**Background**

A purchasing group of small electronics workshops buys by tender for its members, who make LED strips and flexible circuits. They lay dots and lines of adhesive by hand, and the amount and place vary from shift to shift. They need a benchtop glue dispensing gantry robot with an air-driven jet valve. Operators change often, and each workshop cleans and repairs its own machine.

**Goals**

- Working travel of 400 x 400 x 100 mm.
- Carry 10 kg of work and fixture, and 5 kg of tooling on the head besides the valve.
- Reach 800 mm/s in both horizontal directions and 500 mm/s vertically with these loads.
- Return to a taught point within 0.05 mm; lines square within 0.1 mm in 300 mm.
- On an emergency stop, all axes stand still within 0.5 s. The loaded head must not sink, then or when the power fails.
- Glue that falls from above must not reach guides or electrics.
- Everything that glue touches can be opened for cleaning with hand tools.

**Constraints**

- Stands on 700 x 700 mm of bench, plugs and hoses aside, and under a shelf at 750 mm.
- At most 50 kg, for a lift by two people.
- Mains 230 V through an IEC 60320 C14 inlet, at most 320 W.
- Air is on hand at 5 bar in 6 mm tube for the valve, and at 2 bar in 4 mm tube for the glue.
- Takes 30 cc syringes with a Luer lock to ISO 80369-7, up to 26 mm across the barrel.
- The members' teach pendants have nine-way D-sub plugs; their line signals come on 25-way ones.
- Volume: 1,200 a year. The maker is a sheet metal and machining shop. It has no moulds or casting dies, and assembles by hand.

The designer's answer:

## Two loads of about 11.5 kg, and one that can fall

The table and its saddle weigh about 1.5 kg, so Y moves 11.5 kg. The head weighs about 6 kg by estimate, so X moves much the same with 5 kg of tooling. At 800 mm/s either holds ½ × 11.5 × 0.8² = 3.7 J, which the end stops must take.

Slide and valve weigh about 22 N and the tooling 49 N, so Z lifts 71 N, and this load falls if nothing holds it.

## Move the work, not the bridge

| Choice | Taken | Alternative | Why it loses |
|---|---|---|---|
| Y motion | table moves under a fixed bridge | bridge moves over a fixed table | about 20 kg to move: 63 N gives 3.1 m/s² instead of 5.5 |
| X support | beam held at both ends | arm on one column | the same beam, loaded at its free end, sags 16 times as far as on two simple supports |
| X and Y drive | toothed belt, 60 mm a turn | screw of 10 mm lead | 4,800 rpm at 800 mm/s; the belt needs 800 |
| Z at rest | spring and brake | motor current alone | the head drops when the power fails |

The moving table has a price: a 400 mm fixture sweeps 400 + 402 = 802 mm in depth, above the base. At 800 mm/s it can crush a hand, and so can the head, so a guard whose door stops the axes must enclose both sweeps. It shuts in the nose as well, so an emergency stop and a Start button must sit on its outside. Within 700 mm of bench the guard leaves fixtures under 700 − 402 = 298 mm, so I ask the buyer whether the guard may stand deeper.

## One belt drive, used three times

Each motor carries a 20-tooth pulley of 3 mm pitch, radius 9.55 mm. On X and Y a NEMA 23 stepper with 1.2 N m of holding torque gives 1.2 / 0.00955 = 126 N at most. I count on half, 63 N. That accelerates 11.5 kg at 5.5 m/s² and reaches 800 mm/s in 58 mm.

The belts are endless and jacked to 70 N a run, on Z to 100. At 63 N the slack run on X and Y keeps at least 70 − 63 = 7 N, so it stays taut. At rest their shafts feel 140 N, beyond the motor's flange. A bearing in a bridge over the pulley therefore holds the shaft's outer end.

Each carriage hangs on one run between a toothed jaw and a plain one. On X and Y, two buffers at each end, 180 N/mm together, take the 3.7 J in 6.4 mm; they stand 8 mm proud. On X that stops the head at up to 180 × 6.4 / 11.5 = 100 m/s², and the tooling alone then twists the two X blocks by 5 × 100 × 0.146 = 73 N m. That they bear this is not shown: it must be checked against their moment rating before release, and if it is too much, the buffers must be softer and longer or each rail needs a second block.

The guides are miniature profile rails. With 98 N at the edge of the work, 223 mm from the table's centre, the Y blocks feel a couple of 98 × 223 / 58 = 377 N, shared by two blocks of 4,610 N each. At a corner of the work, one block takes (377 + 98 × 202 / 82 + 49) / 2 = 334 N. The tooling, 146 mm ahead of the X blocks, adds 49 × 146 / 65 = 110 N to each; they are rated 3,720 N.

## Keeping the head up

A balance spring pulls with about 14 N at the top of the stroke and 33 N at the foot. The worst load left is 71 − 14 = 57 N. The Z motor, 1.9 N m, gives 99 N at half torque, which leaves 42 N to accelerate 7.2 kg: 5.8 m/s², or 500 mm/s in 22 mm.

A spring-applied brake of 1 N m on the motor's shaft holds 1 / 0.00955 = 105 N against those 57 N.

## A bridge that can be squared

Two extruded channels and a 10 mm plate make the base frame. The columns are dowelled to the channels and the beam to the columns, so the bridge is one stiff unit. The M6 screws between plate and channels have 0.3 mm of play each way. The channels turn with the bridge, and their outermost screws lie 335 mm from the middle. The play therefore allows 0.3 / 335 × 300 = 0.27 mm in 300, which is enough to set X square to Y before they are tightened.

## Glue stays off the rails

A folded cover 130 mm wide roofs the Y bed. The saddle reaches out under its skirts and rises outside them to the table. The bed's side walls stand 11 mm above the deck and dam what runs along it.

Solenoid and heater socket stand beside the valve, where a drop from above would land on them. A folded hood on the valve plate's upper edge roofs both. It overhangs the coil by 1.5 mm beside the stroke knob, and both units by at least 4 mm on the other sides. The solenoid's lead comes in under it from behind.

## A valve that splits between glue and air

Air at 5 bar on 188 mm² lifts the needle with 94 N. The spring, 10 N/mm squeezed 5.2 mm, shuts it with 52 N, or 57 N at the full 0.5 mm stroke. Without air the valve is shut.

The glue side is a separate body under the air cylinder, with a weep hole between the two needle seals, so a leak shows outside before it reaches the air.

## What the shop makes

| Pieces | Material | Process | What it asks of the shape |
|---|---|---|---|
| Channels, columns, beam, Y bed, saddle, X carriage | aluminium 6063-T6 | extruded, sawn, milled | constant sections; rail seats and drive holes in one set-up |
| Frame plate | aluminium 6061-T6 | laser, then drilled in a jig | flat, through holes |
| Z plate, slide, table, bridges, valve plate | aluminium 6061-T6 | milled | features from few sides |
| Shell, nose, front wall, rear panel, Y and Z covers, motor hood | steel DC01, 1.2 to 2 mm | laser, most folded or rolled, powder coat | open folds; nose and Z cover closed by welding |
| Bottom panel, flags, guard, chain bracket | galvanised steel DX51D | laser, some folded | no coating step |
| Tray, pads, caps, beam cover, valve hood | aluminium 5052-H32 | laser, tray and hood folded | flat blanks |
| Valve bodies, seat, piston, caps | stainless steel 303 | milled or turned | bores on one axis |
| Needle; its guide | stainless steel 420; phosphor bronze | turned, needle hardened and ground | hard shank in a softer bore |
| Idler blocks; pins | steel C45; 42CrMo4 | milled; turned | pins pressed in |

At 1,200 machines the beam alone takes 640 m of section a year, which justifies its extrusion die. No piece needs a mould.

Motors, rails, belts, brake, solenoid, nozzle, switches and power units are bought.

## Power, leads and air

The C14 inlet feeds a filter, the main switch and a 24 V supply. Drivers, two stop relays and motion board sit on a tray that pulls out to the rear. On an emergency stop the relays hold for 0.3 s while the axes brake under power, then cut the drivers. With one relay, a welded contact would leave the drivers live, so the two cut them in series. Start first closes each relay alone: if that wakes the drivers, the other is welded, and the axes stay off.

The cable chain bends at 21.7 mm. I keep its electric leads to 2.8 mm, so the bend is at least 7.7 diameters, and give each phase of the Z motor its own pair.

## Order of assembly, and cleaning

Frame, Y bed and Y drive come first, then left column, beam and right column. With the shell still off, the bridge is squared. The shell then slides in under the beam and drops over the frame. Saddle, table, nose, Z unit, leads and valve follow; bottom panel, tray and rear panel close the base.

For cleaning, the syringe comes off, the heater ring slides down over the nozzle, and two M3 screws release the seat and the whole glue body.

## Check against the brief

| Target | Verdict |
|---|---|
| Travel 400 x 400 x 100 | met: 403 x 402 x 101 mm |
| 10 kg and 5 kg | to be tested: guide loads and Z forces are within the ratings; sag, and the twist on the X blocks when the head brakes, are to be measured; their twist at the buffers is to be worked out |
| 800 and 500 mm/s | to be tested: assumes half the holding torque at 800 and 500 rpm |
| Return within 0.05 mm | to be tested |
| Square within 0.1 in 300 | adjustable by 0.27 each way; to be tested |
| Standstill in 0.5 s | 0.8 / 5.5 = 0.15 s by calculation; to be tested |
| Head does not sink | to be tested: the brake holds 105 N against 57 N, but the drop while it closes is to be measured, and when the mains fail it must close before the drivers fall below their 20 V, which is still to be designed; missed if the Z belt breaks, as the slide catch is still to be designed |
| Falling glue | met for the guides under their covers, and for solenoid and heater socket under their hood; the coil's heat under it is to be tested; creep into the base through the 0.5 mm joint round the Y bed, and past the switches on the nose, is to be tested |
| Cleaning with hand tools | met: 2 and 2.5 mm keys and 10 and 13 mm spanners open heater ring, seat, glue body, feed block, nozzle and Luer adapter |
| 700 x 700 x 750 mm | missed with a 400 mm fixture, which sweeps 802 mm in depth above the bench, so that the guard round it cannot stand within 700; the machine alone fits: 590 wide with the head at its right end, 630 deep over the stop button, 650 high |
| 50 kg | met by estimate, with the guard lifted separately: 41 kg is specified and the pieces sum to about 44, so the first machine is weighed |
| 230 V, 320 W | to be tested: 150 W of motion and 34 W for heater, solenoid and brake, before motor losses |
| Air, syringe and plugs | met: 6 and 4 mm unions, Luer lock, 26.5 mm holder, D-sub sockets |

Weak spots, of which the Z belt must change:

- The axes have no encoders, so a lost step shows only at the next homing. Until then the machine misses its taught points, so how often it must home is to be worked out.
- The brake acts through the Z belt. If that breaks, the loaded slide falls, as the spring carries at most 33 of its 71 N. A catch that a spring shuts and the brake's current opens must lock the slide to the Z plate at every stop, before a hand reaches in; the drop until it locks is to be tested. If the belt breaks in a run, the slide still falls, behind the shut guard.
- The nozzle's field lies 22 mm behind the table's centre, so a full-size fixture must be mounted off centre.
- Splashes from the side can enter the 8 mm gap between the Y cover's skirts and the bed's walls. Brush strips that the saddle parts could close it; they are not in the model yet.

Still open, and not yet in the model that follows:

- Guard and slide catch: no release without them. To be worked out are the guard's depth with the buyer, its frame and its door switch, and the catch's place, its teeth and the blow they take when the slide drops onto them.
- Brake when the mains fail: a signal of the failing mains must cut the brake's current while the supply still holds the drivers up. Whether it holds long enough is to be tested.
- Weight: what is added to the machine has 50 − 44 = 6 kg to share. The guard, about 2.5 m² of 3 mm polycarbonate, weighs 2.5 × 3 × 1.2 = 9 kg before its frame, so it must stand on the bench and be lifted by itself.

design.py (build123d, millimetres) builds the pieces and their assembly, and ends with product, the parts list, where each made piece names the folder of its shop programs. Part 1 of 5:

FILE: design.py
"""Benchtop glue dispensing gantry robot, 400 x 400 x 100, with a pneumatic jet valve."""

import math
from collections import namedtuple
from functools import cache

from build123d import *


UP, DOWN, RIGHT, LEFT, BACK, FRONT = (0, 0, 1), (0, 0, -1), (1, 0, 0), (-1, 0, 0), (0, 1, 0), (0, -1, 0)
ON, UNDER = (Align.CENTER, Align.CENTER, Align.MIN), (Align.CENTER, Align.CENTER, Align.MAX)
SIDES = (-1, 1)

# Materials
STEEL, GALVANISED, SPRING_STEEL, STAINLESS, HARD_STAINLESS = "steel DC01", "galvanised steel DX51D", "spring steel", "stainless steel 303", "stainless steel 420"
PLATE, BAR, EXTRUDED, BRONZE = "aluminium 5052-H32", "aluminium 6061-T6", "aluminium 6063-T6", "phosphor bronze"
ALLOY_STEEL, CARBON_STEEL = "alloy steel 42CrMo4", "steel C45"

# Fasteners
PITCH = {3: 0.5, 4: 0.7, 5: 0.8, 6: 1.0}
CLEARANCE = {3: 3.4, 4: 4.5, 5: 5.5, 6: 6.6}
COUNTERBORE = {3: 6, 4: 8, 5: 9.5, 6: 11}
CAP_HEAD = {3: (5.5, 2.5), 4: (7, 3), 5: (8.5, 4), 6: (10, 5)}  # ISO 4762: diameter, key
BUTTON_HEAD = {3: (5.7, 2), 4: (7.6, 2.5), 5: (9.5, 3), 6: (10.5, 4)}  # ISO 7380: diameter, key
CLINCH_HOLE, STANDOFF_HOLE = 5.4, 4.2  # for self-clinching M4 nuts and M3 standoffs
DOWEL, DOWEL_TIGHT, DOWEL_SLIP, DOWEL_SLOT = 4, 3.98, 4.03, 5.5  # ISO 2338 pins, their reamed holes, and the slot for the second of a pair
LEAD_IN = 0.4

# Sheet
THIN, SHEET, PANEL = 1.2, 1.5, 2

# Base
WIDTH, BASE_HALF, BASE_DEPTH = 585, 264, 574
FOOT_H, DECK_Z, SHELL_R = 20, 128, 20
FOOT_SEAT = 5.6
INNER_HALF, SHELL_END = BASE_HALF - SHEET, BASE_DEPTH - PANEL
FLOOR_Z = FOOT_H + PANEL
MEMBER_H, MEMBER_W, MEMBER_WEB, MEMBER_FLANGE = 83, 30, 8.5, 8  # side channels
MEMBER_Z = FLOOR_Z + MEMBER_H / 2
MEMBER_PORT = 36  # screw ports above and below the channel's middle
FRAME_X, FRAME_YS = 242, (44, 198, 352, 506)  # screws in both flanges; the feet take the outer ones
FRAME_Z, FRAME_T, FRAME_HALF, FRAME_FRONT = FLOOR_Z + MEMBER_H, 10, 250, 30
FRAME_WINDOW, FRAME_WINDOW_X, FRAME_WINDOW_YS = (130, 150), 145, (150, 325)
FRAME_SCREWS = [(s * FRAME_X, y) for s in SIDES for y in FRAME_YS]
FEET = [(x, y) for x, y in FRAME_SCREWS if y in (FRAME_YS[0], FRAME_YS[-1])]
DECK_PADS, DECK_PAD_D, DECK_PAD_H = [(s * 228, y) for s in SIDES for y in (70, 300, 545)], 15, 12  # rubber, squeezed 0.5 by the deck
SHELL_SCREW_Y = 563  # behind the columns

# Nose
NOSE_HALF, NOSE_OUT, STRIP_OUT, NOSE_CORNER = 254, 36, 26, 10
NOSE_TOP, BAND_TOP, BAND_LOW = 126, 74, 51
NOSE_LINE = [(0, NOSE_TOP), (-NOSE_OUT, BAND_TOP), (-NOSE_OUT, BAND_LOW), (-STRIP_OUT, BAND_LOW), (-STRIP_OUT, FOOT_H), (0, FOOT_H)]
TAB_L, TAB_H, TAB_SCREW_Y, TAB_SCREW_Z = 30, 56, 20, 16  # the cheeks' tabs inside the side members
SLOPE = Plane((0, 0, NOSE_TOP), RIGHT, (0, BAND_TOP - NOSE_TOP, NOSE_OUT))
STRIP = Plane((0, -STRIP_OUT, 34), RIGHT, FRONT)
BUTTON_ROW = -30.5
LAMPS = [(12, BUTTON_ROW + 9.5), (12, BUTTON_ROW - 9.5)]
PURGE, PROGRAM, TEACH, START, STOP = [(x, BUTTON_ROW) for x in (47, 85, 124, 163, 211)]
POWER_X, USB_X, SERIAL_XS, KEYPAD_X = -207, 55, (109, 158), 200
BUTTON_HOLE, LAMP_HOLE, KEYPAD_HOLE = 16.2, 6.2, 10.5
ROCKER_CUT, PROGRAM_CUT, USB_CUT = (19.2, 13), (20, 20), (15, 7)
USB_EARS, KEYPAD_EARS = 29, 20
DSub = namedtuple("DSub", "cut shell pitch")  # lengths of the cut-out and of the socket's shell, distance of the jack posts
DE9, DB25 = DSub(20.5, 16.3, 25), DSub(42.5, 38.4, 47)  # D-subminiature, IEC 60807, mounted behind the panel
DSUB_CUT_H, DSUB_SHELL_H, DSUB_R, DSUB_LEAN, DSUB_FACE = 11.4, 7.9, 2, 10, 6

# Columns
COLUMN_T, COLUMN_D, COLUMN_Y, COLUMN_TOP = 25, 110, 442, 508
COLUMN_X, COLUMN_MID = WIDTH / 2 - COLUMN_T, COLUMN_Y + COLUMN_D / 2
COLUMN_L = COLUMN_TOP - PANEL - FOOT_H
COLUMN_WALL, COLUMN_SKIN, COLUMN_END, COLUMN_WEB = 7, 3, 4, 7
GROOVE_Y, GROOVE_W, GROOVE_DEEP = 26, 2.5, 1.5
COLUMN_BOLTS = [(s * 40, t * 29) for s in SIDES for t in SIDES]  # from the middle of the column's foot
COLUMN_DOWELS = [(s * 40, 0) for s in SIDES]
HARNESS_Y, HARNESS_W, HARNESS_LOW, HARNESS_HIGH, HARNESS_Z = 11, 20, 44, 34, 474  # cable windows of the left column
PAD_T = COLUMN_X - INNER_HALF

# Belt drive, alike on all three axes. In a drive's frame x runs from motor to idler and z rises from the motor's flange
MOTOR_SIDE, MOTOR_HOLES, MOTOR_PILOT, MOTOR_SHAFT, MOTOR_FLANGE = 56.4, 47.14, 38.1, 8, 5  # NEMA 23
MOTOR_L, Z_MOTOR_L = 56, 76
MOTOR_BORE = MOTOR_PILOT + 0.1
WALL = 6.5  # between the motor's flange and the floor that the idler stands on
BELT_PITCH, BELT_W, BELT_BACK, BELT_LAND, BELT_TOOTH = 3, 15, 0.8, 0.38, 1.14  # HTD 3M
PULLEY_TEETH, PULLEY_HUB, PULLEY_HUB_L, PULLEY_FLANGE, PULLEY_FLANGE_T, PULLEY_FACE, PULLEY_Z = 20, 16, 7.5, 23, 1.2, 16.3, 3
PULLEY_R = PULLEY_TEETH * BELT_PITCH / (2 * math.pi)
TURN_PER_MM = 360 / (PULLEY_TEETH * BELT_PITCH)
RIM_Z, RIM_L = PULLEY_Z + PULLEY_HUB_L, PULLEY_FACE + 2 * PULLEY_FLANGE_T  # a pulley over its flanges
BELT_Z = RIM_Z + RIM_L / 2
CARRIAGE_Z = 36  # underside of each carriage, over the belt
Bearing = namedtuple("Bearing", "bore d w ring")
IDLER_BEARING, SHAFT_BEARING = Bearing(6, 13, 5, 8.2), Bearing(8, 16, 5, 10.6)  # 686-2RS and 688-2RS
BRIDGE_L, BRIDGE_IN, BRIDGE_OUT, BRIDGE_FOOT, BRIDGE_FOOT_T, BRIDGE_CHAMFER = 22, 12.5, 18.5, 26, 4, 3  # over the pulley, with a bearing for the shaft's end
BRIDGE_ROOF, BRIDGE_TOP, BRIDGE_SEAT, BRIDGE_EYE = RIM_Z + RIM_L + 0.4, CARRIAGE_Z - 0.6, SHAFT_BEARING.d - 0.01, 14
BRIDGE_SCREWS = [(s * 7, t * 22.5) for s in SIDES for t in SIDES]
IDLER_T, IDLER_W, IDLER_AHEAD, IDLER_BEHIND, IDLER_SLOTS, IDLER_ADJUST = 3.5, 20, 8, 37, (-17, -29), 3
IDLER_H, IDLER_BOSS, IDLER_LIP = 6, 10, 4
IDLER_EAR, IDLER_EAR_Y, JACK_Y, JACK_POST_X, JACK_POST_D, JACK_POST_TOP = (-14, -6), 11, 16, 3, 6, 6.5
PIN_SEAT, PIN_PRESS, SLEEVE_L = 5.5, 0.03, RIM_Z + IDLER_LIP - WALL - IDLER_H
CLAMP_L, CLAMP_T, CLAMP_LOW, CLAMP_TEETH, CLAMP_BITE = 25, 8, 13, 8, 0.1
CLAMP_Y = BELT_LAND - PULLEY_R  # where the two jaws meet
CLAMP_GROOVE_W, CLAMP_GROOVE_DEEP, CLAMP_GROOVE_R = 1.9, 1.25, 0.75
CLAMP_GROOVES = [(k - (CLAMP_TEETH - 1) / 2) * BELT_PITCH for k in range(CLAMP_TEETH)]
CLAMP_PLATE_T, CLAMP_PLATE_H, CLAMP_PLATE_TOP = 5, 25, CARRIAGE_Z - 0.2
CLAMP_CHANNEL_W, CLAMP_CHANNEL_DEEP = BELT_W + 0.2, BELT_BACK + BELT_LAND - CLAMP_BITE
CLAMP_SCREWS = [(s * 4.5, 32.5) for s in SIDES]  # across the belt's edge, from jaw to jaw
JAW_HOLES, JAW_GRIP = 18, 2.5  # the toothed jaw's screws, and the carriage under their heads
SWITCH_Y, SWITCH_HOLES, SWITCH_BASE, SWITCH_INSET, SWITCH_LEAD = 17, 19, 3, 2, 19
FLAG_L, FLAG_FOOT, FLAG_DROP, FLAG_SCREW_Y, FLAG_HOLES = 20, 13, 21, 9.5, 10
BUFFER_D, BUFFER_H, BUFFER_STROKE, BUFFER_ROOM = 12, 15, 8, 14  # two at each end of X and Y: 180 N/mm, which takes 3.7 J in 6.4 mm
BUFFER_SINK = BUFFER_H - BUFFER_STROKE
Z_BUFFER_D, Z_BUFFER_H = 12, 8  # one at each end of Z
TROUGH, SEAT_STOCK = 26.5, 1  # half width of the belt's trough; height of the shoulder beside a milled rail seat
Rail = namedtuple("Rail", "w h pitch top gap block_w block_l steel_l holes deep")
RAIL_15 = Rail(15, 10, 40, 16, 4, 32, 42.1, 26.7, (20, 25), 4)  # miniature profile rail 15, standard block
RAIL_12 = Rail(12, 8, 25, 13, 3, 27, 45.4, 32.4, (20, 20), 3.5)  # miniature profile rail 12, long block
RAIL_SINK = 4.5

# Y axis
Y_MID, Y_TRAVEL, Y_SPAN, TABLE_Y = 294, 402, 486, 346
BED_Z = FRAME_Z + FRAME_T
BED_L, BED_HALF, BED_SIDE, BED_H = 556, 61.5, 3, 24
BED_SEAT = DECK_Z - SHEET - BED_Z
BED_LEDGE, BED_LEDGE_T, BED_LEDGE_TOP = 68, 4, BED_SEAT - 0.2  # under the deck's edges
BED_SCREWS = [(x, s * 20) for x in (-150, 10, 170) for s in SIDES]
BED_DOWELS = [(-120, -20), (140, -20)]
Y_RAIL_L, Y_RAIL_Y, Y_BLOCK_X = 518, 41, 29
Y_COVER_L, Y_COVER_HALF, Y_COVER_TOP, Y_SKIRT = 560, 65, 159, 12
END_T, END_H, END_BOLT = 20, Y_COVER_TOP - THIN - DECK_Z, 56
END_BUFFERS = [(s * 36, 21.5) for s in SIDES]
END_X = (Y_COVER_L - END_T) / 2
DECK_SEAT_X = END_X - END_T / 2 - 0.5  # from here out, the shell's deck lies on the bed
Y_COVER_SCREW = (266, 49)
SADDLE_L = Y_COVER_L - Y_TRAVEL - 2 * (END_T + BUFFER_STROKE)
SADDLE_TOP, SADDLE_SINK, SADDLE_CHANNEL, SADDLE_SHOULDER, SADDLE_HALF, SADDLE_POST = 41.5, 5, 24, 62.5, 78, 8
SADDLE_PAD, WING_LOW, WING_HIGH, WING_ROOT = BED_SEAT + RAIL_15.top, 25, 31, 58
TABLE_W, TABLE_D, TABLE_T, TABLE_TOP, TABLE_GRID = 190, 150, 9, 171, 25
TABLE_Z = TABLE_TOP - TABLE_T - BED_Z
TABLE_SCREWS = [(s * 40, t * (SADDLE_HALF - SADDLE_POST / 2)) for s in SIDES for t in SIDES]
TABLE_DOWELS = [(0, t * (SADDLE_HALF - SADDLE_POST / 2)) for t in SIDES]

# X axis
BEAM_BACK, BEAM_Z, BEAM_HALF, BEAM_D, BEAM_LIP = 498, 440, 62, 53, 7
BEAM_WALL, BEAM_STEP, BEAM_LEDGE, LEDGE_T = 10.5, 41.5, 18, 4
BEAM_L = 2 * COLUMN_X
BEAM_SEAT = CARRIAGE_Z - RAIL_12.top
BEAM_PORTS = [(s * 56.5, z) for s in SIDES for z in (6, 37)]
BEAM_DOWELS = [(s * 56.5, 19) for s in SIDES]
BEAM_CELL = (36, 51.5, 4, 19)  # closed cells behind the rails
LEDGE_NOTCH = (-262, -222)  # where the cables rise into the chain
X_TRAVEL, X_SPAN, HEAD_X = 403, 471, -8
X_RAIL_L, X_RAIL_Y = 470, 32.5
BEAM_COVER_HALF, BEAM_COVER_T, BEAM_COVER_Z, BEAM_COVER_SCREW = 45, 3, 49, (260, 26)
CARRIAGE_L, CARRIAGE_HALF, CARRIAGE_TOP, ARM_IN, ARM_OUT, ARM_TOP = 80, 50.5, 47, 46, 54, 62
CARRIAGE_SCREWS = [(s * 36, t * (ARM_IN + ARM_OUT) / 2) for s in SIDES for t in SIDES]
CARRIAGE_DOWELS = [(-7, t * (ARM_IN + ARM_OUT) / 2) for t in SIDES]
BAR_IN, BAR_HALF, BAR_BOLT, BAR_SINK = (X_TRAVEL + CARRIAGE_L) / 2 + BUFFER_STROKE, 38, (255.5, 32.5), 7  # bars that close the beam's ends
BAR_T, BAR_H = COLUMN_X - BAR_IN - 0.5, BEAM_COVER_Z - BEAM_SEAT
BAR_BUFFERS = [(s * 20, 18) for s in SIDES]
HOOD_END, HOOD_LOW, HOOD_HIGH, HOOD_D, HOOD_FOOT = -170, -34, 57, 62, 16
HOOD_SCREWS, HOOD_LOW_SCREWS = [(HOOD_END + 10, s * 20) for s in SIDES], [(x, HOOD_LOW - 10) for x in (-250, -190)]

# Cable chain
LINK, LINK_H, LINK_W, LINK_WALL = 18, 17, 32, 1.5
CHAIN_Y, CHAIN_START, CHAIN_FIRST, CHAIN_LOWER, CHAIN_UPPER, CHAIN_TAIL = 494, -266, -204, 17, 6, 36
CHAIN_RISE = LINK * (1 + math.sqrt(2))
CHAIN_Z, CHAIN_LEAD = BEAM_Z + BEAM_HALF, 2.8
CHAIN_LAST = CHAIN_FIRST + (CHAIN_LOWER - CHAIN_UPPER) * LINK
CHAIN_FIXED = [(x, CHAIN_Y - 10) for x in (-219, -210)]
CHAIN_MOVING = [(CHAIN_LAST - CHAIN_TAIL + 6, CHAIN_Y + s * 7) for s in SIDES]

# Z axis
Z_MID, Z_TRAVEL, Z_SPAN, SLIDE_Z = 500, 101, 231, 515
Z_COVER_HALF, Z_COVER_Y, Z_COVER_LOW, Z_COVER_H = 43, 349, 370, 280
Z_COVER_R, RELIEF = 5, 2 * THIN + 1
Z_COVER_SIDE, Z_COVER_D, Z_BOX_H = 89, 165, 106
Z_COVER_SCREWS = (597, 399)
HOSE_EXIT, GROMMET_HOLE, GROMMET_SLOT = (456, 571), 20, 18  # on the cover's far side
Z_PLATE_T, Z_PLATE_HALF, Z_PLATE_ENDS, Z_PLATE_LEAD = 10, Z_COVER_HALF - THIN - 0.4, (-146, Z_MID - Z_COVER_LOW - THIN), 2  # the coated cover slides over it
Z_PLATE_BACK = BEAM_BACK - ARM_TOP
Z_BELT_Y, Z_RAIL_Y, Z_RAIL_L, Z_BLOCK_X = 12, -24, 200, 28
SPACER_L, STOP_T, STOP_W, STOP_HOLES = 100, 12, 22, 13
SPACER_Z = WALL + RAIL_15.top
STOP_X, STOP_H, STOP_BUFFER_Z, STOP_SINK = (Z_TRAVEL + SPACER_L + STOP_T) / 2 + Z_BUFFER_H, 28, 22, 12
SLIDE_T, SLIDE_HALF, SLIDE_FOOT, SLIDE_WIDE, SLIDE_WAIST, SLIDE_SINK = 10, 25, 215, -40, 72, 7
SLIDE_NOTCH = [(-32, SLIDE_HALF), (-32, -7.5, 4), (-41, -7.5), (-SPACER_L / 2, -15)]  # clears the brake at the top of the stroke
BRAKE_Z, BRAKE_D, BRAKE_L, BRAKE_PCD, BRAKE_HOLE, BRAKE_SLEEVE = 41, 56, 32, 48, 3.2, 5.5  # spring-applied brake of 1 N m on the motor's shaft
BRAKE_FLANGE, BRAKE_DISC, BRAKE_PLATE, BRAKE_GAP, BRAKE_HUB, BRAKE_HUB_L = 3, 5, 3, 0.15, 14, 10
BRAKE_SCREWS = [(BRAKE_PCD / 2 * math.cos(math.radians(a)), BRAKE_PCD / 2 * math.sin(math.radians(a))) for a in (90, 210, 330)]
BRAKE_LEAD_TURN, BRAKE_LEAD_Z, BRAKE_LEAD_RUN = 30, 17.5, 12
BRAKE_BRIDGE = [(-27, -24), (4, -24), (11, -BRIDGE_OUT, 7), (25, -BRIDGE_OUT), (25, 28), (-27, 28)]
BRAKE_BRIDGE_SCREWS, BRAKE_BRIDGE_SINK = [(-12, -20), (-12, 22), (12, 22)], 4.5
PARALLEL_KEY_B, PARALLEL_KEY_H, PARALLEL_KEY_L, PARALLEL_KEY_CHAMFER, KEY_SINK = 2, 2, 8, 0.2, 1.2  # DIN 6885 A
SPRING_Y, SPRING_Z, SPRING_TOP, SPRING_LOW, SPRING_D, SPRING_WIRE = -26, 57, -137, 66, 17, 1.4
GUARD_GAP, GUARD_SCREWS = 2, [(s * 18, WALL - Z_PLATE_T / 2) for s in SIDES]  # the cover's floor keeps fingers from the belt
POST_D, POST_NECK, POST_THREAD, POST_STUD = 8, 5, 5, 9
SPRING_L = Z_MID - SLIDE_Z + SPRING_LOW - SPRING_TOP - POST_NECK
SHELF_X, SHELF_DROP, SHELF_T = (-40, -12), 24, 3  # bracket for the chain's moving end
SHELF_Z = CHAIN_Z + CHAIN_RISE
SHELF_SCREWS = [(x, SHELF_Z - 16) for x in (-35.5, -24)]

# Jet valve. Its frame stands on the needle's axis, at the underside of the body
VALVE_Y, VALVE_Z = 316, 258
BODY_HALF, BODY_FRONT, BODY_BACK, BODY_H, BODY_CHAMFER = 14.5, -14, 18, 71, 0.8
FLUID_H, WEEP_Z, WEEP_D, WEEP_ROOM, WEEP_GROOVE = 22, 18, 2, 4.5, 3  # the wetted lower part comes off with the seat
CAP_THREAD, CAP_PITCH, CAP_DEEP, CAP_BORE = 20, 1, 8, 14
CYLINDER_D, CYLINDER_Z, GUIDE_D, GUIDE_Z, GUIDE_TOP, CHAMBER_D, CHAMBER_H = 16, 42, 8, 14, 38.5, 6, 10.5
CORD, CORD_ROOM, CORD_GROOVE = 1.5, 1.2, 2  # O-rings: cord, depth and width of their grooves
SMALL_BORE, SMALL_CORD, SMALL_ROOM, SMALL_SEAT = 5, 1, 0.8, 7.2  # the O-rings of nozzle and Luer adapter
NEEDLE_D, NEEDLE_L, NEEDLE_LEAD, STROKE = 4, 72, 0.7, 0.5
NEEDLE_SEAL_D = NEEDLE_D + 2 * CORD_ROOM
PISTON_Z, PISTON_H, PISTON_GAP, PISTON_STEM_D, PISTON_TOP = 46.5, 8, 0.12, 8, 94.5
SEAT_D, SEAT_T, SEAT_SPIGOT, SEAT_NECK = 27, 9, 10, 13
SEAT_SCREWS = [(s * 4, -s * 8.7) for s in SIDES]
HEATER_D, HEATER_T, CARTRIDGE_D, CARTRIDGE_L, CARTRIDGE_X = 44, 7, 4, 22, 12
HEATER_FLAT_X, HEATER_FLAT_Y = 8.5, 16  # a flat in the rim's back, square to the cartridge's hole; the cartridge ends flush with it
NOZZLE_THREAD, FINE_PITCH, FINE_CORE, NOZZLE_HEAD, NOZZLE_L, ORIFICE = 8, 0.75, 7.2, 4, 5, 0.3
NOZZLE_Z, NOZZLE_SOCKET = -SEAT_T - HEATER_T, 8
NOZZLE_APEX = -0.5  # the seat's cone, from the nozzle's shoulder
NEEDLE_Z = NOZZLE_Z + NOZZLE_APEX + (math.sqrt(2) - 1) * NEEDLE_D / 2
RING_D, RING_H, CAP_TOP = 32, 13, 105  # the cap's flange, the lock nut and the spring cap are alike outside
CAP_NECK_D, CAP_NECK_H = 23, 4
SPANNER_HOLE, SPANNER_DEEP, LOCK_HOLE_Z, LOCK_TURN = 3, 3.5, 9, 25  # for a pin spanner, DIN 1810 B
LOCK_Z = BODY_H + RING_H + 1
SPRING_CAP_Z, SPRING_CAP_ROOM, NECK_D, NECK_H, NECK_SCREW_Z = LOCK_Z + RING_H, 10, 19, 13, 20
KNOB_Z, KNOB_D, KNOB_H, ADJUSTER_THREAD, ADJUSTER_RUN = 126, 30, 11, 8, 22
VALVE_SPRING_D, VALVE_SPRING_WIRE = 13, 2
VALVE_SPRING_L = SPRING_CAP_Z + SPRING_CAP_ROOM - PISTON_Z - PISTON_H
FEED_Z, FEED_BORE, FEED_FLANGE, FEED_HALF, FEED_H, FEED_NECK, FEED_PUCK, FEED_PUCK_H = 5.5, 4.2, 14, 13.5, 19, 9, 19, 12.5
FEED_SCREWS = [(s * 10, 15.5) for s in SIDES]
AIR_Z, AIR_BORE, FEED_PORT = 44.5, 2.5, 3.5
SYRINGE_X, SYRINGE_D, SYRINGE_Z, SYRINGE_L = -49, 25, 27, 108
LUER_MOUTH, LUER_DEEP, LUER_TIP, LUER_TAPER, LUER_THREAD, LUER_PITCH = 4.3, 7.5, 4, 0.06, 7.8, 2.5  # Luer lock, ISO 80369-7
LUER_TIP_L, LUER_TIP_OUT, LUER_COLLAR = 7.5, 2.1, 10.5
HOLDER_Z, HOLDER_T, HOLDER_D, HOLDER_HALF, HOLDER_FOOT, HOLDER_DROP, HOLDER_BOSS = 47, 6, 32, 13, 5, 12, 20
HOLDER_BORE, THUMB_L = 26.5, 10  # takes barrels of 30 cc up to 26 across
HOLDER_SCREWS = [(s * 9, 39.5) for s in SIDES]
SOLENOID_W, SOLENOID_HALF, SOLENOID_Z, SOLENOID_H, COIL_H, COIL_CAP = 47, 14, 18, 50, 52, 13
SOLENOID_SCREWS, SOLENOID_PLUGS = [(-9, 60), (4, 26)], [(28, 31), (28, 53), (52, 42)]
SUPPLY_PORT, EXHAUST_PORT, SOCKET_SEAT = (7, 50), (-7, 47), (-4, 32)
BODY_SCREWS, BODY_DOWELS = [(s * 9, z) for s in SIDES for z in (28, 55)], [(8, 37), (-8, 64)]
MOUNT_HALF, MOUNT_T, MOUNT_Z, MOUNT_H = 21, 10, 22, 126
MOUNT_SPARES = [(s * 15, z) for s in SIDES for z in (68, 83, 98)]
ROOF_Z, ROOF_X, ROOF_FRONT, ROOF_LIP, ROOF_FOOT = MOUNT_Z + MOUNT_H, (15.5, 92), -18, 10, (-18, 40)  # hood over solenoid and heater socket, on the plate's upper edge
ROOF_SCREWS = [(s * 12, BODY_BACK + MOUNT_T / 2) for s in SIDES]
TOOL_HALF, TOOL_Z, TOOL_H, TOOL_BOLTS = 20, 42, 30, (48, 66)
TOOL_SCREWS = [(s * 13, z) for s in SIDES for z in (49, 65)]
TOOL_FRONT_DOWELS, TOOL_BACK_DOWELS = [[(s * 14, z) for s in SIDES] for z in (47, 57)]

# Electrics: mains on the bottom and rear panels, 24 V on a tray that pulls out to the rear
TRAY_X, TRAY_Y, TRAY_H, TRAY_TONGUE, TRAY_GRIP = (34, 232), (70, 540), 10, (45, 125), 20
TRAY_Z = FLOOR_Z + TRAY_H
TRAY_SCREWS, TRAY_PEGS = [(x, TRAY_Z + 12) for x in (60, 110)], [(x, TRAY_Y[0] + 8) for x in (60, 206)]
PEG_NECK, PEG_HEAD = 2.5, 4.5
SUPPLY_AT, SUPPLY_SIZE, SUPPLY_HOLES = (-150, 310), (215, 115, 30), (150, 50)
DRIVERS, DRIVER_SIZE, DRIVER_HOLES, DRIVER_FOOT = [(104, y) for y in (460, 360, 260)], (118, 75.5, 34), 112, 3
FILTER_AT, FILTER_HOLES, RELAYS, RELAY_HOLES = (-150, 480), 60, [(197, 260), (197, 222)], 44
BOARD_AT, BOARD_SIZE, BOARD_T, BOARD_Z = (140, 150), (160, 100), 1.6, TRAY_Z - PANEL + 10
BOARD_HOLES = [(x, s * 45) for x in (-75, 0, 75) for s in SIDES]
PLUGS = {"power lamp": (-65, -42), "run lamp": (-56, -42), "purge": (-47, -42), "usb": (-35, -42), "program": (-16, -33), "teach": (-10, -42),
         "pendant": (14, -42), "start": (28, -42), "serial": (39, -42), "keypad": (52, -42), "stop": (63, -33), "supply": (-71, 22), "relay": (-71, 4),
         "y step": (-62, 42), "x step": (-47, 42), "z step": (-32, 42), "y home": (-12, 42), "x home": (11, 42), "z home": (23, 42),
         "valve": (35, 42), "heater": (49, 42), "fan": (63, 42), "brake": (65, 30.5), "io": (72, 5)}
EARTH_STUDS = [(-70, 530), (-90, 530)]  # one for the inlet alone, one for the supply and the coated covers
NOSE_EARTH, DECK_EARTH, REAR_EARTH, STUD_L = (-120, BUTTON_ROW), (-150, 18), (90, 20), 12
VENTS = [(x, 70) for x in range(-200, -59, 10)]
REAR = Plane((0, BASE_DEPTH, MEMBER_Z), LEFT, BACK)
INLET_X, INLET_CUT, INLET_HOLES = 130, (27.5, 32), 40  # IEC 60320 C14
FAN_X, FAN_SIDE, FAN_T, FAN_HOLES, FAN_FLANGE = -170, 60, 25, 50, 4
IO_X, AIR_INLETS, AIR_INLET_HOLE = -85, [(200, 12), (200, -12)], 12.2
FILTER_NUTS = [(FILTER_AT[0] + s * FILTER_HOLES / 2, FILTER_AT[1]) for s in SIDES]
TRAY_NUTS = [(x + s * pitch / 2, y) for (x, y), pitch in [*[(at, DRIVER_HOLES) for at in DRIVERS], *[(at, RELAY_HOLES) for at in RELAYS]] for s in SIDES]
SUPPLY_SCREWS = [(SUPPLY_AT[0] + s * SUPPLY_HOLES[1] / 2, SUPPLY_AT[1] + t * SUPPLY_HOLES[0] / 2) for s in SIDES for t in SIDES]
STANDOFFS = [(BOARD_AT[0] + x, BOARD_AT[1] + y) for x, y in BOARD_HOLES]

# Bought units, to their makers' sizes
MOTOR_REAR, MOTOR_SHAFT_L, MOTOR_FLAT, MOTOR_SOCKET = 14, 35, 3.5, 6
Z_SHAFT_L = BRAKE_Z + BRAKE_FLANGE + BRAKE_HUB_L
KEYWAY = Plane((0, MOTOR_SHAFT / 2 - KEY_SINK, Z_SHAFT_L - BRAKE_HUB_L / 2), UP, BACK)  # its floor, in the Z motor's shaft
FOOT_D, FOOT_SOLE, FOOT_SINK, FOOT_WASHER = 38, 32, 13, 14.6
STOP_DISC, STOP_DISC_T, STOP_HEAD, STOP_RISE = 40, 0.8, 30, 27
BARREL_D, BARREL_L, BUTTON_DEEP, PURGE_D, START_SIZE = 16, 9.5, 28, 20, (19, 24)
LAMP_DEEP, PROGRAM_DEEP, ROCKER_DEEP, SOCKET_DEEP, DSUB_DEEP, TAB = 14, 28, 12.5, 22, 6, 6
INLET_DEEP, UNION_DEEP, FILTER_SIZE, RELAY_SIZE = 24, 20, (46, 36, 24), (28, 22, 36)
DRIVER_PLUG_Z, SUPPLY_STEP, SUPPLY_PITCH, SUPPLY_SCREW_Z = 20, 17, 9.5, 19.5
LUER_STUD, LUER_FLATS, LUER_HEX_TOP, LUER_TOP = 6, 13, 22.5, 26.5
LUER_END = LUER_TOP - (LUER_MOUTH - LUER_TIP) / LUER_TAPER  # the syringe's tip, seated
LUER_RIM, LUER_ROOT = LUER_END + LUER_TIP_OUT, LUER_END + LUER_TIP_L
SYRINGE_WINGS, SYRINGE_CAP_W, SYRINGE_CAP_H, SYRINGE_NIPPLE = (40, 27), 49, 21, 169
SYRINGE_PLUG_L = 10  # the cap's plug in the barrel
ELBOW_AXIS, ELBOW_REACH, ELBOW_D = 13, 21, 12.8
SYRINGE_TOP, SOLENOID_END, COIL_TOP = SYRINGE_Z + SYRINGE_L, BODY_HALF + SOLENOID_W, SOLENOID_Z + SOLENOID_H + COIL_H

# Frames of the links
Y_FRAME = Plane((0, Y_MID, BED_Z), FRONT, UP).location
X_FRAME = Plane((0, BEAM_BACK, BEAM_Z), RIGHT, FRONT).location
Z_FRAME = Plane((HEAD_X, Z_PLATE_BACK - Z_PLATE_T + WALL, Z_MID), DOWN, FRONT).location
TABLE_FRAME, CARRIAGE_FRAME, SLIDE_FRAME = Y_FRAME * Pos(Y_MID - TABLE_Y, 0), X_FRAME * Pos(HEAD_X, 0), Z_FRAME * Pos(Z_MID - SLIDE_Z, 0)
VALVE = Pos(HEAD_X, VALVE_Y, VALVE_Z)
SLIDE_FACE = Z_FRAME.position.Y - CARRIAGE_Z - SLIDE_T - VALVE_Y
Drive = namedtuple("Drive", "frame span travel pose")  # pose: the carriage from mid-stroke
Y_DRIVE = Drive(Y_FRAME, Y_SPAN, Y_TRAVEL, Y_MID - TABLE_Y)
X_DRIVE = Drive(X_FRAME, X_SPAN, X_TRAVEL, HEAD_X)
Z_DRIVE = Drive(Z_FRAME * Pos(0, Z_BELT_Y), Z_SPAN, Z_TRAVEL, Z_MID - SLIDE_Z)
DRIVES = (Y_DRIVE, X_DRIVE, Z_DRIVE)


# Patterns and features that several pieces share

def aim(point, way):
    """A place whose z points the given way."""
    return Plane(origin=point, z_dir=way).location


def at_x(x, points):
    return [(x, y, z) for y, z in points]


def at_y(y, points):
    return [(x, y, z) for x, z in points]


def at_z(z, points):
    return [(x, y, z) for x, y in points]


def corners(a, b, x=0, y=0):
    return [(x + s * a / 2, y + t * b / 2) for s in SIDES for t in SIDES]


def pair(pitch, x=0, y=0):
    return [(x + s * pitch / 2, y) for s in SIDES]


def rail_holes(rail, length, rows):
    count = int((length - 10) // rail.pitch) + 1
    return [((k - (count - 1) / 2) * rail.pitch, y) for y in rows for k in range(count)]


def block_holes(rail, blocks):
    return [p for x, y in blocks for p in corners(*rail.holes, x, y)]


Y_BLOCKS, X_BLOCKS, Z_BLOCKS = corners(2 * Y_BLOCK_X, 2 * Y_RAIL_Y), [(0, s * X_RAIL_Y) for s in SIDES], pair(2 * Z_BLOCK_X, 0, Z_RAIL_Y)
Y_RAIL_HOLES = rail_holes(RAIL_15, Y_RAIL_L, (-Y_RAIL_Y, Y_RAIL_Y))
X_RAIL_HOLES = rail_holes(RAIL_12, X_RAIL_L, (-X_RAIL_Y, X_RAIL_Y))
Z_RAIL_HOLES = rail_holes(RAIL_15, Z_RAIL_L, (Z_RAIL_Y,))
STOP_SCREWS = corners(2 * STOP_X, STOP_HOLES, 0, Z_RAIL_Y)
SLIDE_SCREWS, SLIDE_DOWELS = [[(SLIDE_Z - VALVE_Z - z, x) for x, z in points] for points in (TOOL_SCREWS, TOOL_BACK_DOWELS)]


def switch_x(drive):
    return SWITCH_INSET - drive.travel / 2


def on_z_plate(points):
    """Points of the X carriage's arms, in the Z plate's frame."""
    return [(Z_MID - BEAM_Z - y, x) for x, y in points]


def block(x, y, z, mode=Mode.ADD):
    """A box between two values on each axis."""
    with Locations((sum(x) / 2, sum(y) / 2, sum(z) / 2)):
        Box(abs(x[1] - x[0]), abs(y[1] - y[0]), abs(z[1] - z[0]), mode=mode)


def drilled(points, way, d, depth):
    """Holes from points on a face that looks the given way."""
    with Locations(*[aim(p, way) for p in points]):
        Cylinder(d / 2, depth, align=UNDER, mode=Mode.SUBTRACT)


def tapped(points, way, d, depth, pitch=None):
    """Blind threads, with the tap drill's hole running on past them."""
    pitch = pitch or PITCH[d]
    drilled(points, way, d - pitch, depth + 2.5 * pitch)
    drilled(points, way, d, depth)


def counterbored(points, way, d, depth, sink):
    drilled(points, way, CLEARANCE[d], depth)
    drilled(points, way, COUNTERBORE[d], sink)


def dowel_seats(points, way=UP):
    """Blind reamed holes, with the drill's hole running on past them."""
    drilled(points, way, DOWEL - 0.2, 8)
    drilled(points, way, DOWEL_TIGHT, 7)


def dowel_holes(points, way, depth):
    """A reamed hole, and a slot that points at it: the pins' distance need not be exact."""
    first, second = map(Vector, points)
    drilled([first], way, DOWEL_SLIP, depth)
    with BuildSketch() as slot:
        SlotOverall(DOWEL_SLOT, DOWEL_SLIP)
    prism(slot.sketch, Plane(second, second - first, way), -depth, 0, Mode.SUBTRACT)


def lead_in(points, way, d, width=LEAD_IN):
    with Locations(*[aim(p, way) for p in points]):
        Cone(d / 2, d / 2 + width, width, align=UNDER, mode=Mode.SUBTRACT)


def outline(points, radius=0, mirrored=False):
    """A closed sketch; a third number on a point rounds that corner. Mirrored: the points give the half at +x."""
    points = [*points, *[(-p[0], *p[1:]) for p in points[::-1]]] if mirrored else points
    with BuildSketch() as sketch:
        with BuildLine():
            Polyline(*[p[:2] for p in points], close=True)
        make_face()
        for r in sorted({p[2] if len(p) > 2 else radius for p in points} - {0}):
            chosen = [p[:2] for p in points if (p[2] if len(p) > 2 else radius) == r]
            fillet([v for v in sketch.vertices() if any(math.dist((v.X, v.Y), p) < 1e-6 for p in chosen)], r)
    return sketch.sketch


def inside(line, t):
    """The line that runs t to the left of a line of corners."""
    ways = [(Vector(b) - Vector(a)).normalized() for a, b in zip(line, line[1:])]
    lefts = [Vector(-w.Y, w.X) for w in ways]
    return [tuple(Vector(p) + (a + b) * t / (1 + a.dot(b)))[:2] for p, a, b in zip(line, [lefts[0], *lefts], [*lefts, lefts[-1]])]


def folded(line, t, r):
    """The section of bent sheet: the metal lies to the left of the line, and each bend has the inner radius r."""
    turns = [(Vector(b) - Vector(a)).cross(Vector(c) - Vector(b)).Z > 0 for a, b, c in zip(line, line[1:], line[2:])]
    near = [0, *[r + t if left else r for left in turns], 0]
    far = [0, *[r if left else r + t for left in turns], 0]
    return outline([*[(*p, k) for p, k in zip(line, near)], *[(*p, k) for p, k in zip(inside(line, t), far)][::-1]])


def prism(section, plane, start, end, mode=Mode.ADD):
    """A section on a plane, run along the plane's normal from start to end."""
    extrude(plane.offset(start) * section, amount=end - start, dir=plane.z_dir, mode=mode)


def turned(profile):
    """A profile of radii and heights, revolved about z."""
    revolve(Plane.XZ * outline(profile), Axis.Z)


def hexagon(flats, start, end, mode=Mode.ADD):
    with BuildSketch() as section:
        RegularPolygon(flats / 2, 6, major_radius=False)
    prism(section.sketch, Plane.XY, start, end, mode)


def dsub_outline(length, height):
    """The length is taken over the rounded corners."""
    half = length / 2 + DSUB_R / math.tan(math.radians(45 - DSUB_LEAN / 2)) - DSUB_R
    return outline([(half - height * math.tan(math.radians(DSUB_LEAN)), -height / 2), (half, height / 2)], DSUB_R, mirrored=True)


def drive_seats(drive, y=0, bridge=BRIDGE_SCREWS):
    """What a drive needs in its wall: the motor's bore and threads, threads for bridge, idler and home switch, a way for its lead, and the jack post's seat."""
    motor, idler = -drive.span / 2, drive.span / 2
    drilled([(motor, y, WALL)], UP, MOTOR_BORE, WALL)
    lead_in([(motor, y, 0)], DOWN, MOTOR_BORE)
    drilled(at_z(WALL, corners(MOTOR_HOLES, MOTOR_HOLES, motor, y) + [(idler + x, y) for x in IDLER_SLOTS]), UP, 4, Z_PLATE_T)
    drilled(at_z(WALL, pair(SWITCH_HOLES, switch_x(drive), y + SWITCH_Y) + [(motor + a, y + b) for a, b in bridge]), UP, 3, Z_PLATE_T)
    drilled([(switch_x(drive) + SWITCH_LEAD, y + SWITCH_Y, WALL)], UP, CLEARANCE[5], Z_PLATE_T)
    drilled([(idler + JACK_POST_X, y + JACK_Y, WALL)], UP, JACK_POST_D, Z_PLATE_T)


def carriage_seats(top, y=0):
    """What a carriage needs over its belt: holes for the toothed jaw's screws and threads for the home flag."""
    thick = top - CARRIAGE_Z
    counterbored(at_z(top, pair(JAW_HOLES, 0, y + CLAMP_Y + CLAMP_T / 2)), UP, 3, thick, thick - JAW_GRIP)
    drilled(at_z(top, pair(FLAG_HOLES, 0, y + FLAG_SCREW_Y)), UP, 3, thick)


# Base

def end_wall(z):
    """The shell's outline, which front wall and rear panel close."""
    return outline([(BASE_HALF, FOOT_H - z), (BASE_HALF, DECK_Z - z, SHELL_R)], mirrored=True)


def make_shell():
    with BuildPart() as shell:
        line = [(BASE_HALF, FOOT_H), (BASE_HALF, DECK_Z), (-BASE_HALF, DECK_Z), (-BASE_HALF, FOOT_H)]
        prism(folded(line, SHEET, SHELL_R - SHEET), Plane.XZ, -SHELL_END, -PANEL)
        slot = Y_COVER_L / 2 - END_T
        block((-BED_HALF - 0.5, BED_HALF + 0.5), (Y_MID - slot, Y_MID + slot), (BED_Z, DECK_Z), Mode.SUBTRACT)
        block((-BASE_HALF, BASE_HALF), (COLUMN_Y - 1, COLUMN_Y + COLUMN_D + 1), (FOOT_H, FRAME_Z + 1), Mode.SUBTRACT)
        drilled(at_z(DECK_Z, corners(2 * END_BOLT, 2 * END_X, 0, Y_MID)), UP, CLEARANCE[4], SHEET)
        drilled([(BASE_HALF, SHELL_SCREW_Y, MEMBER_Z)], RIGHT, CLEARANCE[4], 2 * BASE_HALF)
    return shell.part


def member_section():
    high, low = MEMBER_H / 2, MEMBER_H / 2 - MEMBER_FLANGE
    return outline([(0, -high), (0, high), (-MEMBER_W, high), (-MEMBER_W, low), (-MEMBER_WEB, low, 2), (-MEMBER_WEB, -low, 2), (-MEMBER_W, -low), (-MEMBER_W, -high)], 0.5)


def make_side_member():
    """Alike at top and bottom, so that one piece serves both sides. Its outer face lies on x = 0."""
    with BuildPart() as member:
        prism(member_section(), Plane.XZ, -SHELL_END, -PANEL)
        for way in (UP, DOWN):
            drilled([(FRAME_X - INNER_HALF, y, way[2] * MEMBER_H / 2) for y in FRAME_YS], way, 6, MEMBER_FLANGE)
        drilled([(0, COLUMN_MID + y, z) for y, z in COLUMN_BOLTS], RIGHT, 6, MEMBER_WEB)
        drilled([(0, COLUMN_MID + y, z) for y, z in COLUMN_DOWELS], RIGHT, DOWEL_TIGHT, MEMBER_WEB)
        drilled([(0, SHELL_SCREW_Y, 0), *[(0, TAB_SCREW_Y, s * TAB_SCREW_Z) for s in SIDES]], RIGHT, 4, MEMBER_WEB)
        tapped([(-MEMBER_FLANGE / 2 - 1, SHELL_END, s * MEMBER_PORT) for s in SIDES], BACK, 4, 10)
        prism(harness_window(COLUMN_MID, 0, HARNESS_LOW), Plane.YZ, -MEMBER_WEB, 0, Mode.SUBTRACT)
    return member.part


def harness_window(y, z, height):
    return outline([(y + HARNESS_Y + s * HARNESS_W / 2, z + t * height / 2) for s, t in ((-1, -1), (1, -1), (1, 1), (-1, 1))], 5)


def under_bed(points):
    """Points of the Y axis' frame, in the base's."""
    return [(y, Y_MID - x) for x, y in points]


def make_frame_plate():
    with BuildPart() as plate:
        with BuildSketch():
            with Locations((0, (FRAME_FRONT + SHELL_END) / 2)):
                RectangleRounded(2 * FRAME_HALF, SHELL_END - FRAME_FRONT, 5)
            with Locations(*[(s * FRAME_WINDOW_X, y) for s in SIDES for y in FRAME_WINDOW_YS]):
                RectangleRounded(*FRAME_WINDOW, 20, mode=Mode.SUBTRACT)
            with Locations((0, SHELL_END)):  # open to the rear, for the Y motor and the home switch's lead
                RectangleRounded(MOTOR_SIDE + 8, 220, 8, mode=Mode.SUBTRACT)
        extrude(amount=FRAME_T)
        drilled(at_z(FRAME_T, FRAME_SCREWS), UP, CLEARANCE[6], FRAME_T)
        drilled(at_z(FRAME_T, under_bed([(Y_SPAN / 2 + x, 0) for x in IDLER_SLOTS])), UP, CLEARANCE[6], FRAME_T)  # room for the tips of the idler's screws
        drilled(at_z(FRAME_T, under_bed(BED_SCREWS)), UP, 5, FRAME_T)
        drilled(at_z(FRAME_T, DECK_PADS), UP, 4, FRAME_T)
        drilled(at_z(FRAME_T, under_bed(BED_DOWELS)), UP, DOWEL_TIGHT, FRAME_T)
    return plate.part


def make_bottom_panel():
    with BuildPart() as panel:
        with BuildSketch():
            with Locations((0, BASE_DEPTH / 2)):
                RectangleRounded(2 * INNER_HALF - 1, SHELL_END - PANEL - 1, 2)
            with Locations(*VENTS):
                SlotOverall(60, 4, rotation=90, mode=Mode.SUBTRACT)
        extrude(amount=PANEL)
        for points, d in ((FRAME_SCREWS, CLEARANCE[6]), (SUPPLY_SCREWS, CLEARANCE[4]), (FILTER_NUTS + TRAY_PEGS, CLINCH_HOLE), (EARTH_STUDS, 4)):
            drilled(at_z(PANEL, points), UP, d, PANEL)
    return panel.part


def make_electrics_tray():
    """Slides on its two flanges, along the right side member. Two pegs take its front edge, and the rear panel holds its grip."""
    (left, right), (front, back), neck = TRAY_X, TRAY_Y, PEG_NECK / 2 + 0.2
    with BuildPart() as tray:
        prism(folded([(right, FLOOR_Z), (right, TRAY_Z), (left, TRAY_Z), (left, FLOOR_Z)], PANEL, PANEL), Plane.XZ, -back, -front)
        prism(folded([(back, TRAY_Z - PANEL), (SHELL_END, TRAY_Z - PANEL), (SHELL_END, TRAY_Z + TRAY_GRIP)], PANEL, PANEL), Plane.YZ, *TRAY_TONGUE)
        for x, y in TRAY_PEGS:
            prism(Pos(x, 0) * outline([(3 * neck, front), (neck, front + 4), (neck, y + 2, 1)], mirrored=True), Plane.XY, TRAY_Z - PANEL, TRAY_Z, Mode.SUBTRACT)
        drilled(at_z(TRAY_Z, TRAY_NUTS), UP, CLINCH_HOLE, PANEL)
        drilled(at_z(TRAY_Z, STANDOFFS), UP, STANDOFF_HOLE, PANEL)
        drilled(at_y(SHELL_END, TRAY_SCREWS), BACK, CLINCH_HOLE, PANEL)
    return tray.part


REAR_SCREWS = corners(2 * (INNER_HALF - MEMBER_FLANGE / 2 - 1), 2 * MEMBER_PORT) + [(-x, z - MEMBER_Z) for x, z in TRAY_SCREWS]


def make_rear_panel():
    with BuildPart() as panel:
        prism(end_wall(MEMBER_Z), Plane.XY, -PANEL, 0)
        with BuildSketch():
            with Locations((INLET_X, 0)):
                RectangleRounded(*INLET_CUT, 2)
            with Locations((IO_X, 0)):
                add(dsub_outline(DB25.cut, DSUB_CUT_H))
            for row in range(-3, 4):  # finger guard over the fan
                with Locations((FAN_X, 7 * row)):
                    SlotOverall(round(2 * math.sqrt(28**2 - (7 * row) ** 2)), 4.5)
        extrude(amount=-PANEL, mode=Mode.SUBTRACT)
        drilled(at_z(0, REAR_SCREWS + corners(FAN_HOLES, FAN_HOLES, FAN_X)), UP, CLEARANCE[4], PANEL)
        drilled(at_z(0, pair(INLET_HOLES, INLET_X) + pair(DB25.pitch, IO_X)), UP, CLEARANCE[3], PANEL)
        drilled(at_z(0, AIR_INLETS), UP, AIR_INLET_HOLE, PANEL)
    return panel.part


def make_front_wall():
    with BuildPart() as wall:
        prism(end_wall(0), Plane.XZ, -PANEL, 0)
        tab, low, high = NOSE_HALF + 0.2, FLOOR_Z + 4, NOSE_TOP - 10
        window = [(NOSE_HALF - 14, low, 4), (NOSE_HALF - 14, MEMBER_Z - TAB_H / 2 - 0.2), (tab, MEMBER_Z - TAB_H / 2 - 0.2), (tab, MEMBER_Z + TAB_H / 2 + 0.2), (NOSE_HALF - 14, MEMBER_Z + TAB_H / 2 + 0.2), (NOSE_HALF - 14, high, 4)]
        prism(outline(window, mirrored=True), Plane.XZ, -PANEL, 0, Mode.SUBTRACT)
    return wall.part


NOSE_START = -SHEET * (NOSE_TOP - BAND_TOP) / NOSE_OUT  # so far down the slope, the sheet's inner edge meets the front wall


def nose_line(down=0):
    """The nose's outer face, from so far under its upper edge."""
    start = SLOPE.from_local_coords((0, NOSE_START - down, 0))
    return [(start.Y, start.Z), *NOSE_LINE[1:]]


def make_nose():
    with BuildPart() as nose:
        prism(folded(nose_line(), SHEET, SHEET), Plane.YZ, -NOSE_HALF, NOSE_HALF)
        fillet(nose.edges().filter_by(Axis(SLOPE.origin, SLOPE.z_dir)).group_by(Axis.Z)[-1], NOSE_CORNER)
        with BuildSketch(SLOPE):
            with Locations(PURGE, START, STOP):
                Circle(BUTTON_HOLE / 2)
            with Locations(*LAMPS):
                Circle(LAMP_HOLE / 2)
            with Locations(PROGRAM):
                Rectangle(*PROGRAM_CUT)
            with Locations(TEACH):
                Rectangle(*ROCKER_CUT[::-1])
        extrude(amount=-SHEET, mode=Mode.SUBTRACT)
        with BuildSketch(STRIP):
            with Locations((POWER_X, 0)):
                Rectangle(*ROCKER_CUT)
            with Locations((USB_X, 0)):
                RectangleRounded(*USB_CUT, 1)
            with Locations(*[(x, 0) for x in SERIAL_XS]):
                add(dsub_outline(DE9.cut, DSUB_CUT_H))
            with Locations((KEYPAD_X, 0)):
                Circle(KEYPAD_HOLE / 2)
            with Locations(*SOCKET_SCREWS, *JACK_SCREWS):
                Circle(CLEARANCE[3] / 2)
        extrude(amount=-SHEET, mode=Mode.SUBTRACT)
    return nose.part


SOCKET_SCREWS = pair(USB_EARS, USB_X) + pair(KEYPAD_EARS, KEYPAD_X)
JACK_SCREWS = [p for x in SERIAL_XS for p in pair(DE9.pitch, x)]


def make_nose_cheek():
    """Closes one end of the nose, up to its rounded corner, which the weld fills; its tab runs back into the side member."""
    top, knee, chin, step, heel, end = inside(nose_line(NOSE_CORNER / 2), SHEET)
    low, high = MEMBER_Z - TAB_H / 2, MEMBER_Z + TAB_H / 2
    with BuildPart() as cheek:
        points = [(0, top[1]), top, (*knee, SHEET), (*chin, SHEET), (*step, 2 * SHEET), (*heel, SHEET), end, (0, low), (TAB_L, low, 4), (TAB_L, high, 4), (0, high)]
        prism(outline(points), Plane.YZ, -SHEET / 2, SHEET / 2)
        drilled([(SHEET / 2, TAB_SCREW_Y, MEMBER_Z + s * TAB_SCREW_Z) for s in SIDES], RIGHT, CLEARANCE[4], SHEET)
    return cheek.part

# Bridge

def column_section():
    """The inner face, with its two grooves, lies on x = 0."""
    half = COLUMN_D / 2
    with BuildSketch() as section:
        with Locations((COLUMN_T / 2, 0)):
            RectangleRounded(COLUMN_T, COLUMN_D, 1.5)
        with Locations(*[(0, s * GROOVE_Y) for s in SIDES]):
            Rectangle(2 * GROOVE_DEEP, GROOVE_W, mode=Mode.SUBTRACT)
        web_in, web_out = GROOVE_Y - COLUMN_WEB / 2, GROOVE_Y + COLUMN_WEB / 2
        for a, b in ((COLUMN_END - half, -web_out), (-web_in, web_in), (web_out, half - COLUMN_END)):
            with Locations(((COLUMN_WALL + COLUMN_T - COLUMN_SKIN) / 2, (a + b) / 2)):
                RectangleRounded(COLUMN_T - COLUMN_WALL - COLUMN_SKIN, b - a, 1, mode=Mode.SUBTRACT)
    return section.sketch


BEAM_BOLTS, BEAM_PINS = [[(BEAM_BACK - z - COLUMN_MID, BEAM_Z + y - FOOT_H) for y, z in points] for points in (BEAM_PORTS, BEAM_DOWELS)]
CAP_SCREWS = [(COLUMN_T / 2, s * GROOVE_Y) for s in SIDES]


def make_right_column():
    foot = MEMBER_Z - FOOT_H
    with BuildPart() as column:
        extrude(column_section(), amount=COLUMN_L)
        for points, d in (([(y, foot + z) for y, z in COLUMN_BOLTS], 6), (BEAM_BOLTS, 5)):
            counterbored(at_x(COLUMN_T, points), RIGHT, d, COLUMN_T, COLUMN_T - COLUMN_WALL)
        dowel_holes([(0, y, foot + z) for y, z in COLUMN_DOWELS], LEFT, COLUMN_WALL)
        dowel_holes(at_x(0, BEAM_PINS), LEFT, COLUMN_WALL)
        tapped(at_z(COLUMN_L, CAP_SCREWS), UP, 3, 8)
    return column.part


def make_left_column():
    """The harness climbs in its middle cell."""
    with BuildPart() as column:
        add(mirror(make_right_column(), Plane.YZ, mode=Mode.PRIVATE))
        for z, height in ((MEMBER_Z, HARNESS_LOW), (HARNESS_Z, HARNESS_HIGH)):
            prism(harness_window(0, z - FOOT_H, height), Plane.YZ, -COLUMN_WALL, 0, Mode.SUBTRACT)
    return column.part


def make_column_cap():
    with BuildPart() as cap:
        with BuildSketch():
            with Locations((COLUMN_T / 2, 0)):
                RectangleRounded(COLUMN_T, COLUMN_D, 1.5)
        extrude(amount=PANEL)
        drilled(at_z(PANEL, CAP_SCREWS), UP, CLEARANCE[3], PANEL)
    return cap.part


def make_column_pad():
    """Fills the shell's notch between side member and column."""
    with BuildPart() as pad:
        with BuildSketch(Plane.YZ):
            RectangleRounded(COLUMN_D, MEMBER_H, 2)
        extrude(amount=PAD_T)
        prism(harness_window(0, 0, HARNESS_LOW), Plane.YZ, 0, PAD_T, Mode.SUBTRACT)
        drilled(at_x(PAD_T, COLUMN_BOLTS), RIGHT, 7, PAD_T)
        drilled(at_x(PAD_T, COLUMN_DOWELS), RIGHT, 5, PAD_T)
    return pad.part


# Y axis

def rail_seats(length, level, rail, centre):
    """Milled strips; the rail at +y is pushed against its shoulder, the other is set parallel to it."""
    edge = centre + rail.w / 2
    block((-length / 2, length / 2), (-edge - 1, edge), (level, level + SEAT_STOCK), Mode.SUBTRACT)


def bed_section():
    seat, wall, under = BED_SEAT + SEAT_STOCK, BED_HALF - BED_SIDE, BED_LEDGE_TOP - BED_LEDGE_T
    ledge = [(BED_HALF, under), (BED_LEDGE, under), (BED_LEDGE, BED_LEDGE_TOP), (BED_HALF, BED_LEDGE_TOP, 0)]
    return outline([(BED_HALF, 0), *ledge, (BED_HALF, BED_H), (wall, BED_H), (wall, seat), (TROUGH, seat, 0), (TROUGH, WALL)], 0.5, mirrored=True)


def make_y_bed():
    with BuildPart() as bed:
        prism(bed_section(), Plane.YZ, -BED_L / 2, BED_L / 2)
        rail_seats(BED_L, BED_SEAT, RAIL_15, Y_RAIL_Y)
        for s in SIDES:
            block((s * DECK_SEAT_X, s * BED_L / 2), (-BED_HALF, BED_HALF), (BED_SEAT, BED_H), Mode.SUBTRACT)
        drive_seats(Y_DRIVE)
        drilled(at_z(BED_SEAT, Y_RAIL_HOLES), UP, 3, BED_SEAT)
        drilled(at_z(BED_SEAT, corners(2 * END_X, 2 * END_BOLT)), UP, 4, BED_SEAT)
        drilled(at_z(WALL, BED_SCREWS), UP, CLEARANCE[5], WALL)
        dowel_holes(at_z(WALL, BED_DOWELS), UP, WALL)
    return bed.part


def saddle_section(stock=0):
    """With stock on the pads that lie on the blocks, over the belt clamp and on the posts."""
    post = SADDLE_HALF - SADDLE_POST
    half = [(SADDLE_CHANNEL, CARRIAGE_Z - stock, 0), (SADDLE_CHANNEL, SADDLE_PAD - stock, 0), (WING_ROOT, SADDLE_PAD - stock, 0), (WING_ROOT, WING_LOW), (SADDLE_HALF, WING_LOW, 1.5), (SADDLE_HALF, TABLE_Z + stock, 0),
            (post, TABLE_Z + stock, 0), (post, WING_HIGH), (SADDLE_SHOULDER, WING_HIGH), (SADDLE_SHOULDER, SADDLE_TOP)]
    return outline(half, 0.5, mirrored=True)


def make_y_saddle():
    with BuildPart() as saddle:
        prism(saddle_section(), Plane.YZ, -SADDLE_L / 2, SADDLE_L / 2)
        counterbored(at_z(SADDLE_TOP, block_holes(RAIL_15, Y_BLOCKS)), UP, 3, SADDLE_TOP - SADDLE_PAD, SADDLE_SINK)
        carriage_seats(SADDLE_TOP)
        tapped(at_z(TABLE_Z, TABLE_SCREWS), UP, 4, 9)
        dowel_seats(at_z(TABLE_Z, TABLE_DOWELS))
    return saddle.part


def make_table():
    with BuildPart() as table:
        with BuildSketch():
            RectangleRounded(TABLE_D, TABLE_W, 1.5)
            with GridLocations(TABLE_GRID, TABLE_GRID, 6, 6):  # M4, for fixtures
                Circle(2, mode=Mode.SUBTRACT)
        extrude(amount=TABLE_T)
        counterbored(at_z(TABLE_T, TABLE_SCREWS), UP, 4, TABLE_T, 4.5)
        dowel_holes(at_z(TABLE_T, TABLE_DOWELS), UP, TABLE_T)
    return table.part


def make_y_end_block():
    """Its outer face looks to +x."""
    with BuildPart() as end:
        Box(END_T, 2 * BED_HALF, END_H, align=ON)
        fillet(end.edges().filter_by(Axis.Z), 1)
        counterbored([(0, s * END_BOLT, END_H) for s in SIDES], UP, 4, END_H, 9)
        tapped([(Y_COVER_SCREW[0] - END_X, s * Y_COVER_SCREW[1], END_H) for s in SIDES], UP, 3, 7)
        drilled(at_x(-END_T / 2, END_BUFFERS), LEFT, BUFFER_ROOM, BUFFER_SINK)
        tapped(at_x(BUFFER_SINK - END_T / 2, END_BUFFERS), LEFT, 4, 8)
    return end.part


def make_y_cover():
    with BuildPart() as cover:
        line = [(Y_COVER_HALF, -Y_SKIRT), (Y_COVER_HALF, 0), (-Y_COVER_HALF, 0), (-Y_COVER_HALF, -Y_SKIRT)]
        prism(folded(line, THIN, THIN), Plane.YZ, -Y_COVER_L / 2, Y_COVER_L / 2)
        drilled(at_z(0, corners(2 * Y_COVER_SCREW[0], 2 * Y_COVER_SCREW[1])), UP, CLEARANCE[3], THIN)
    return cover.part
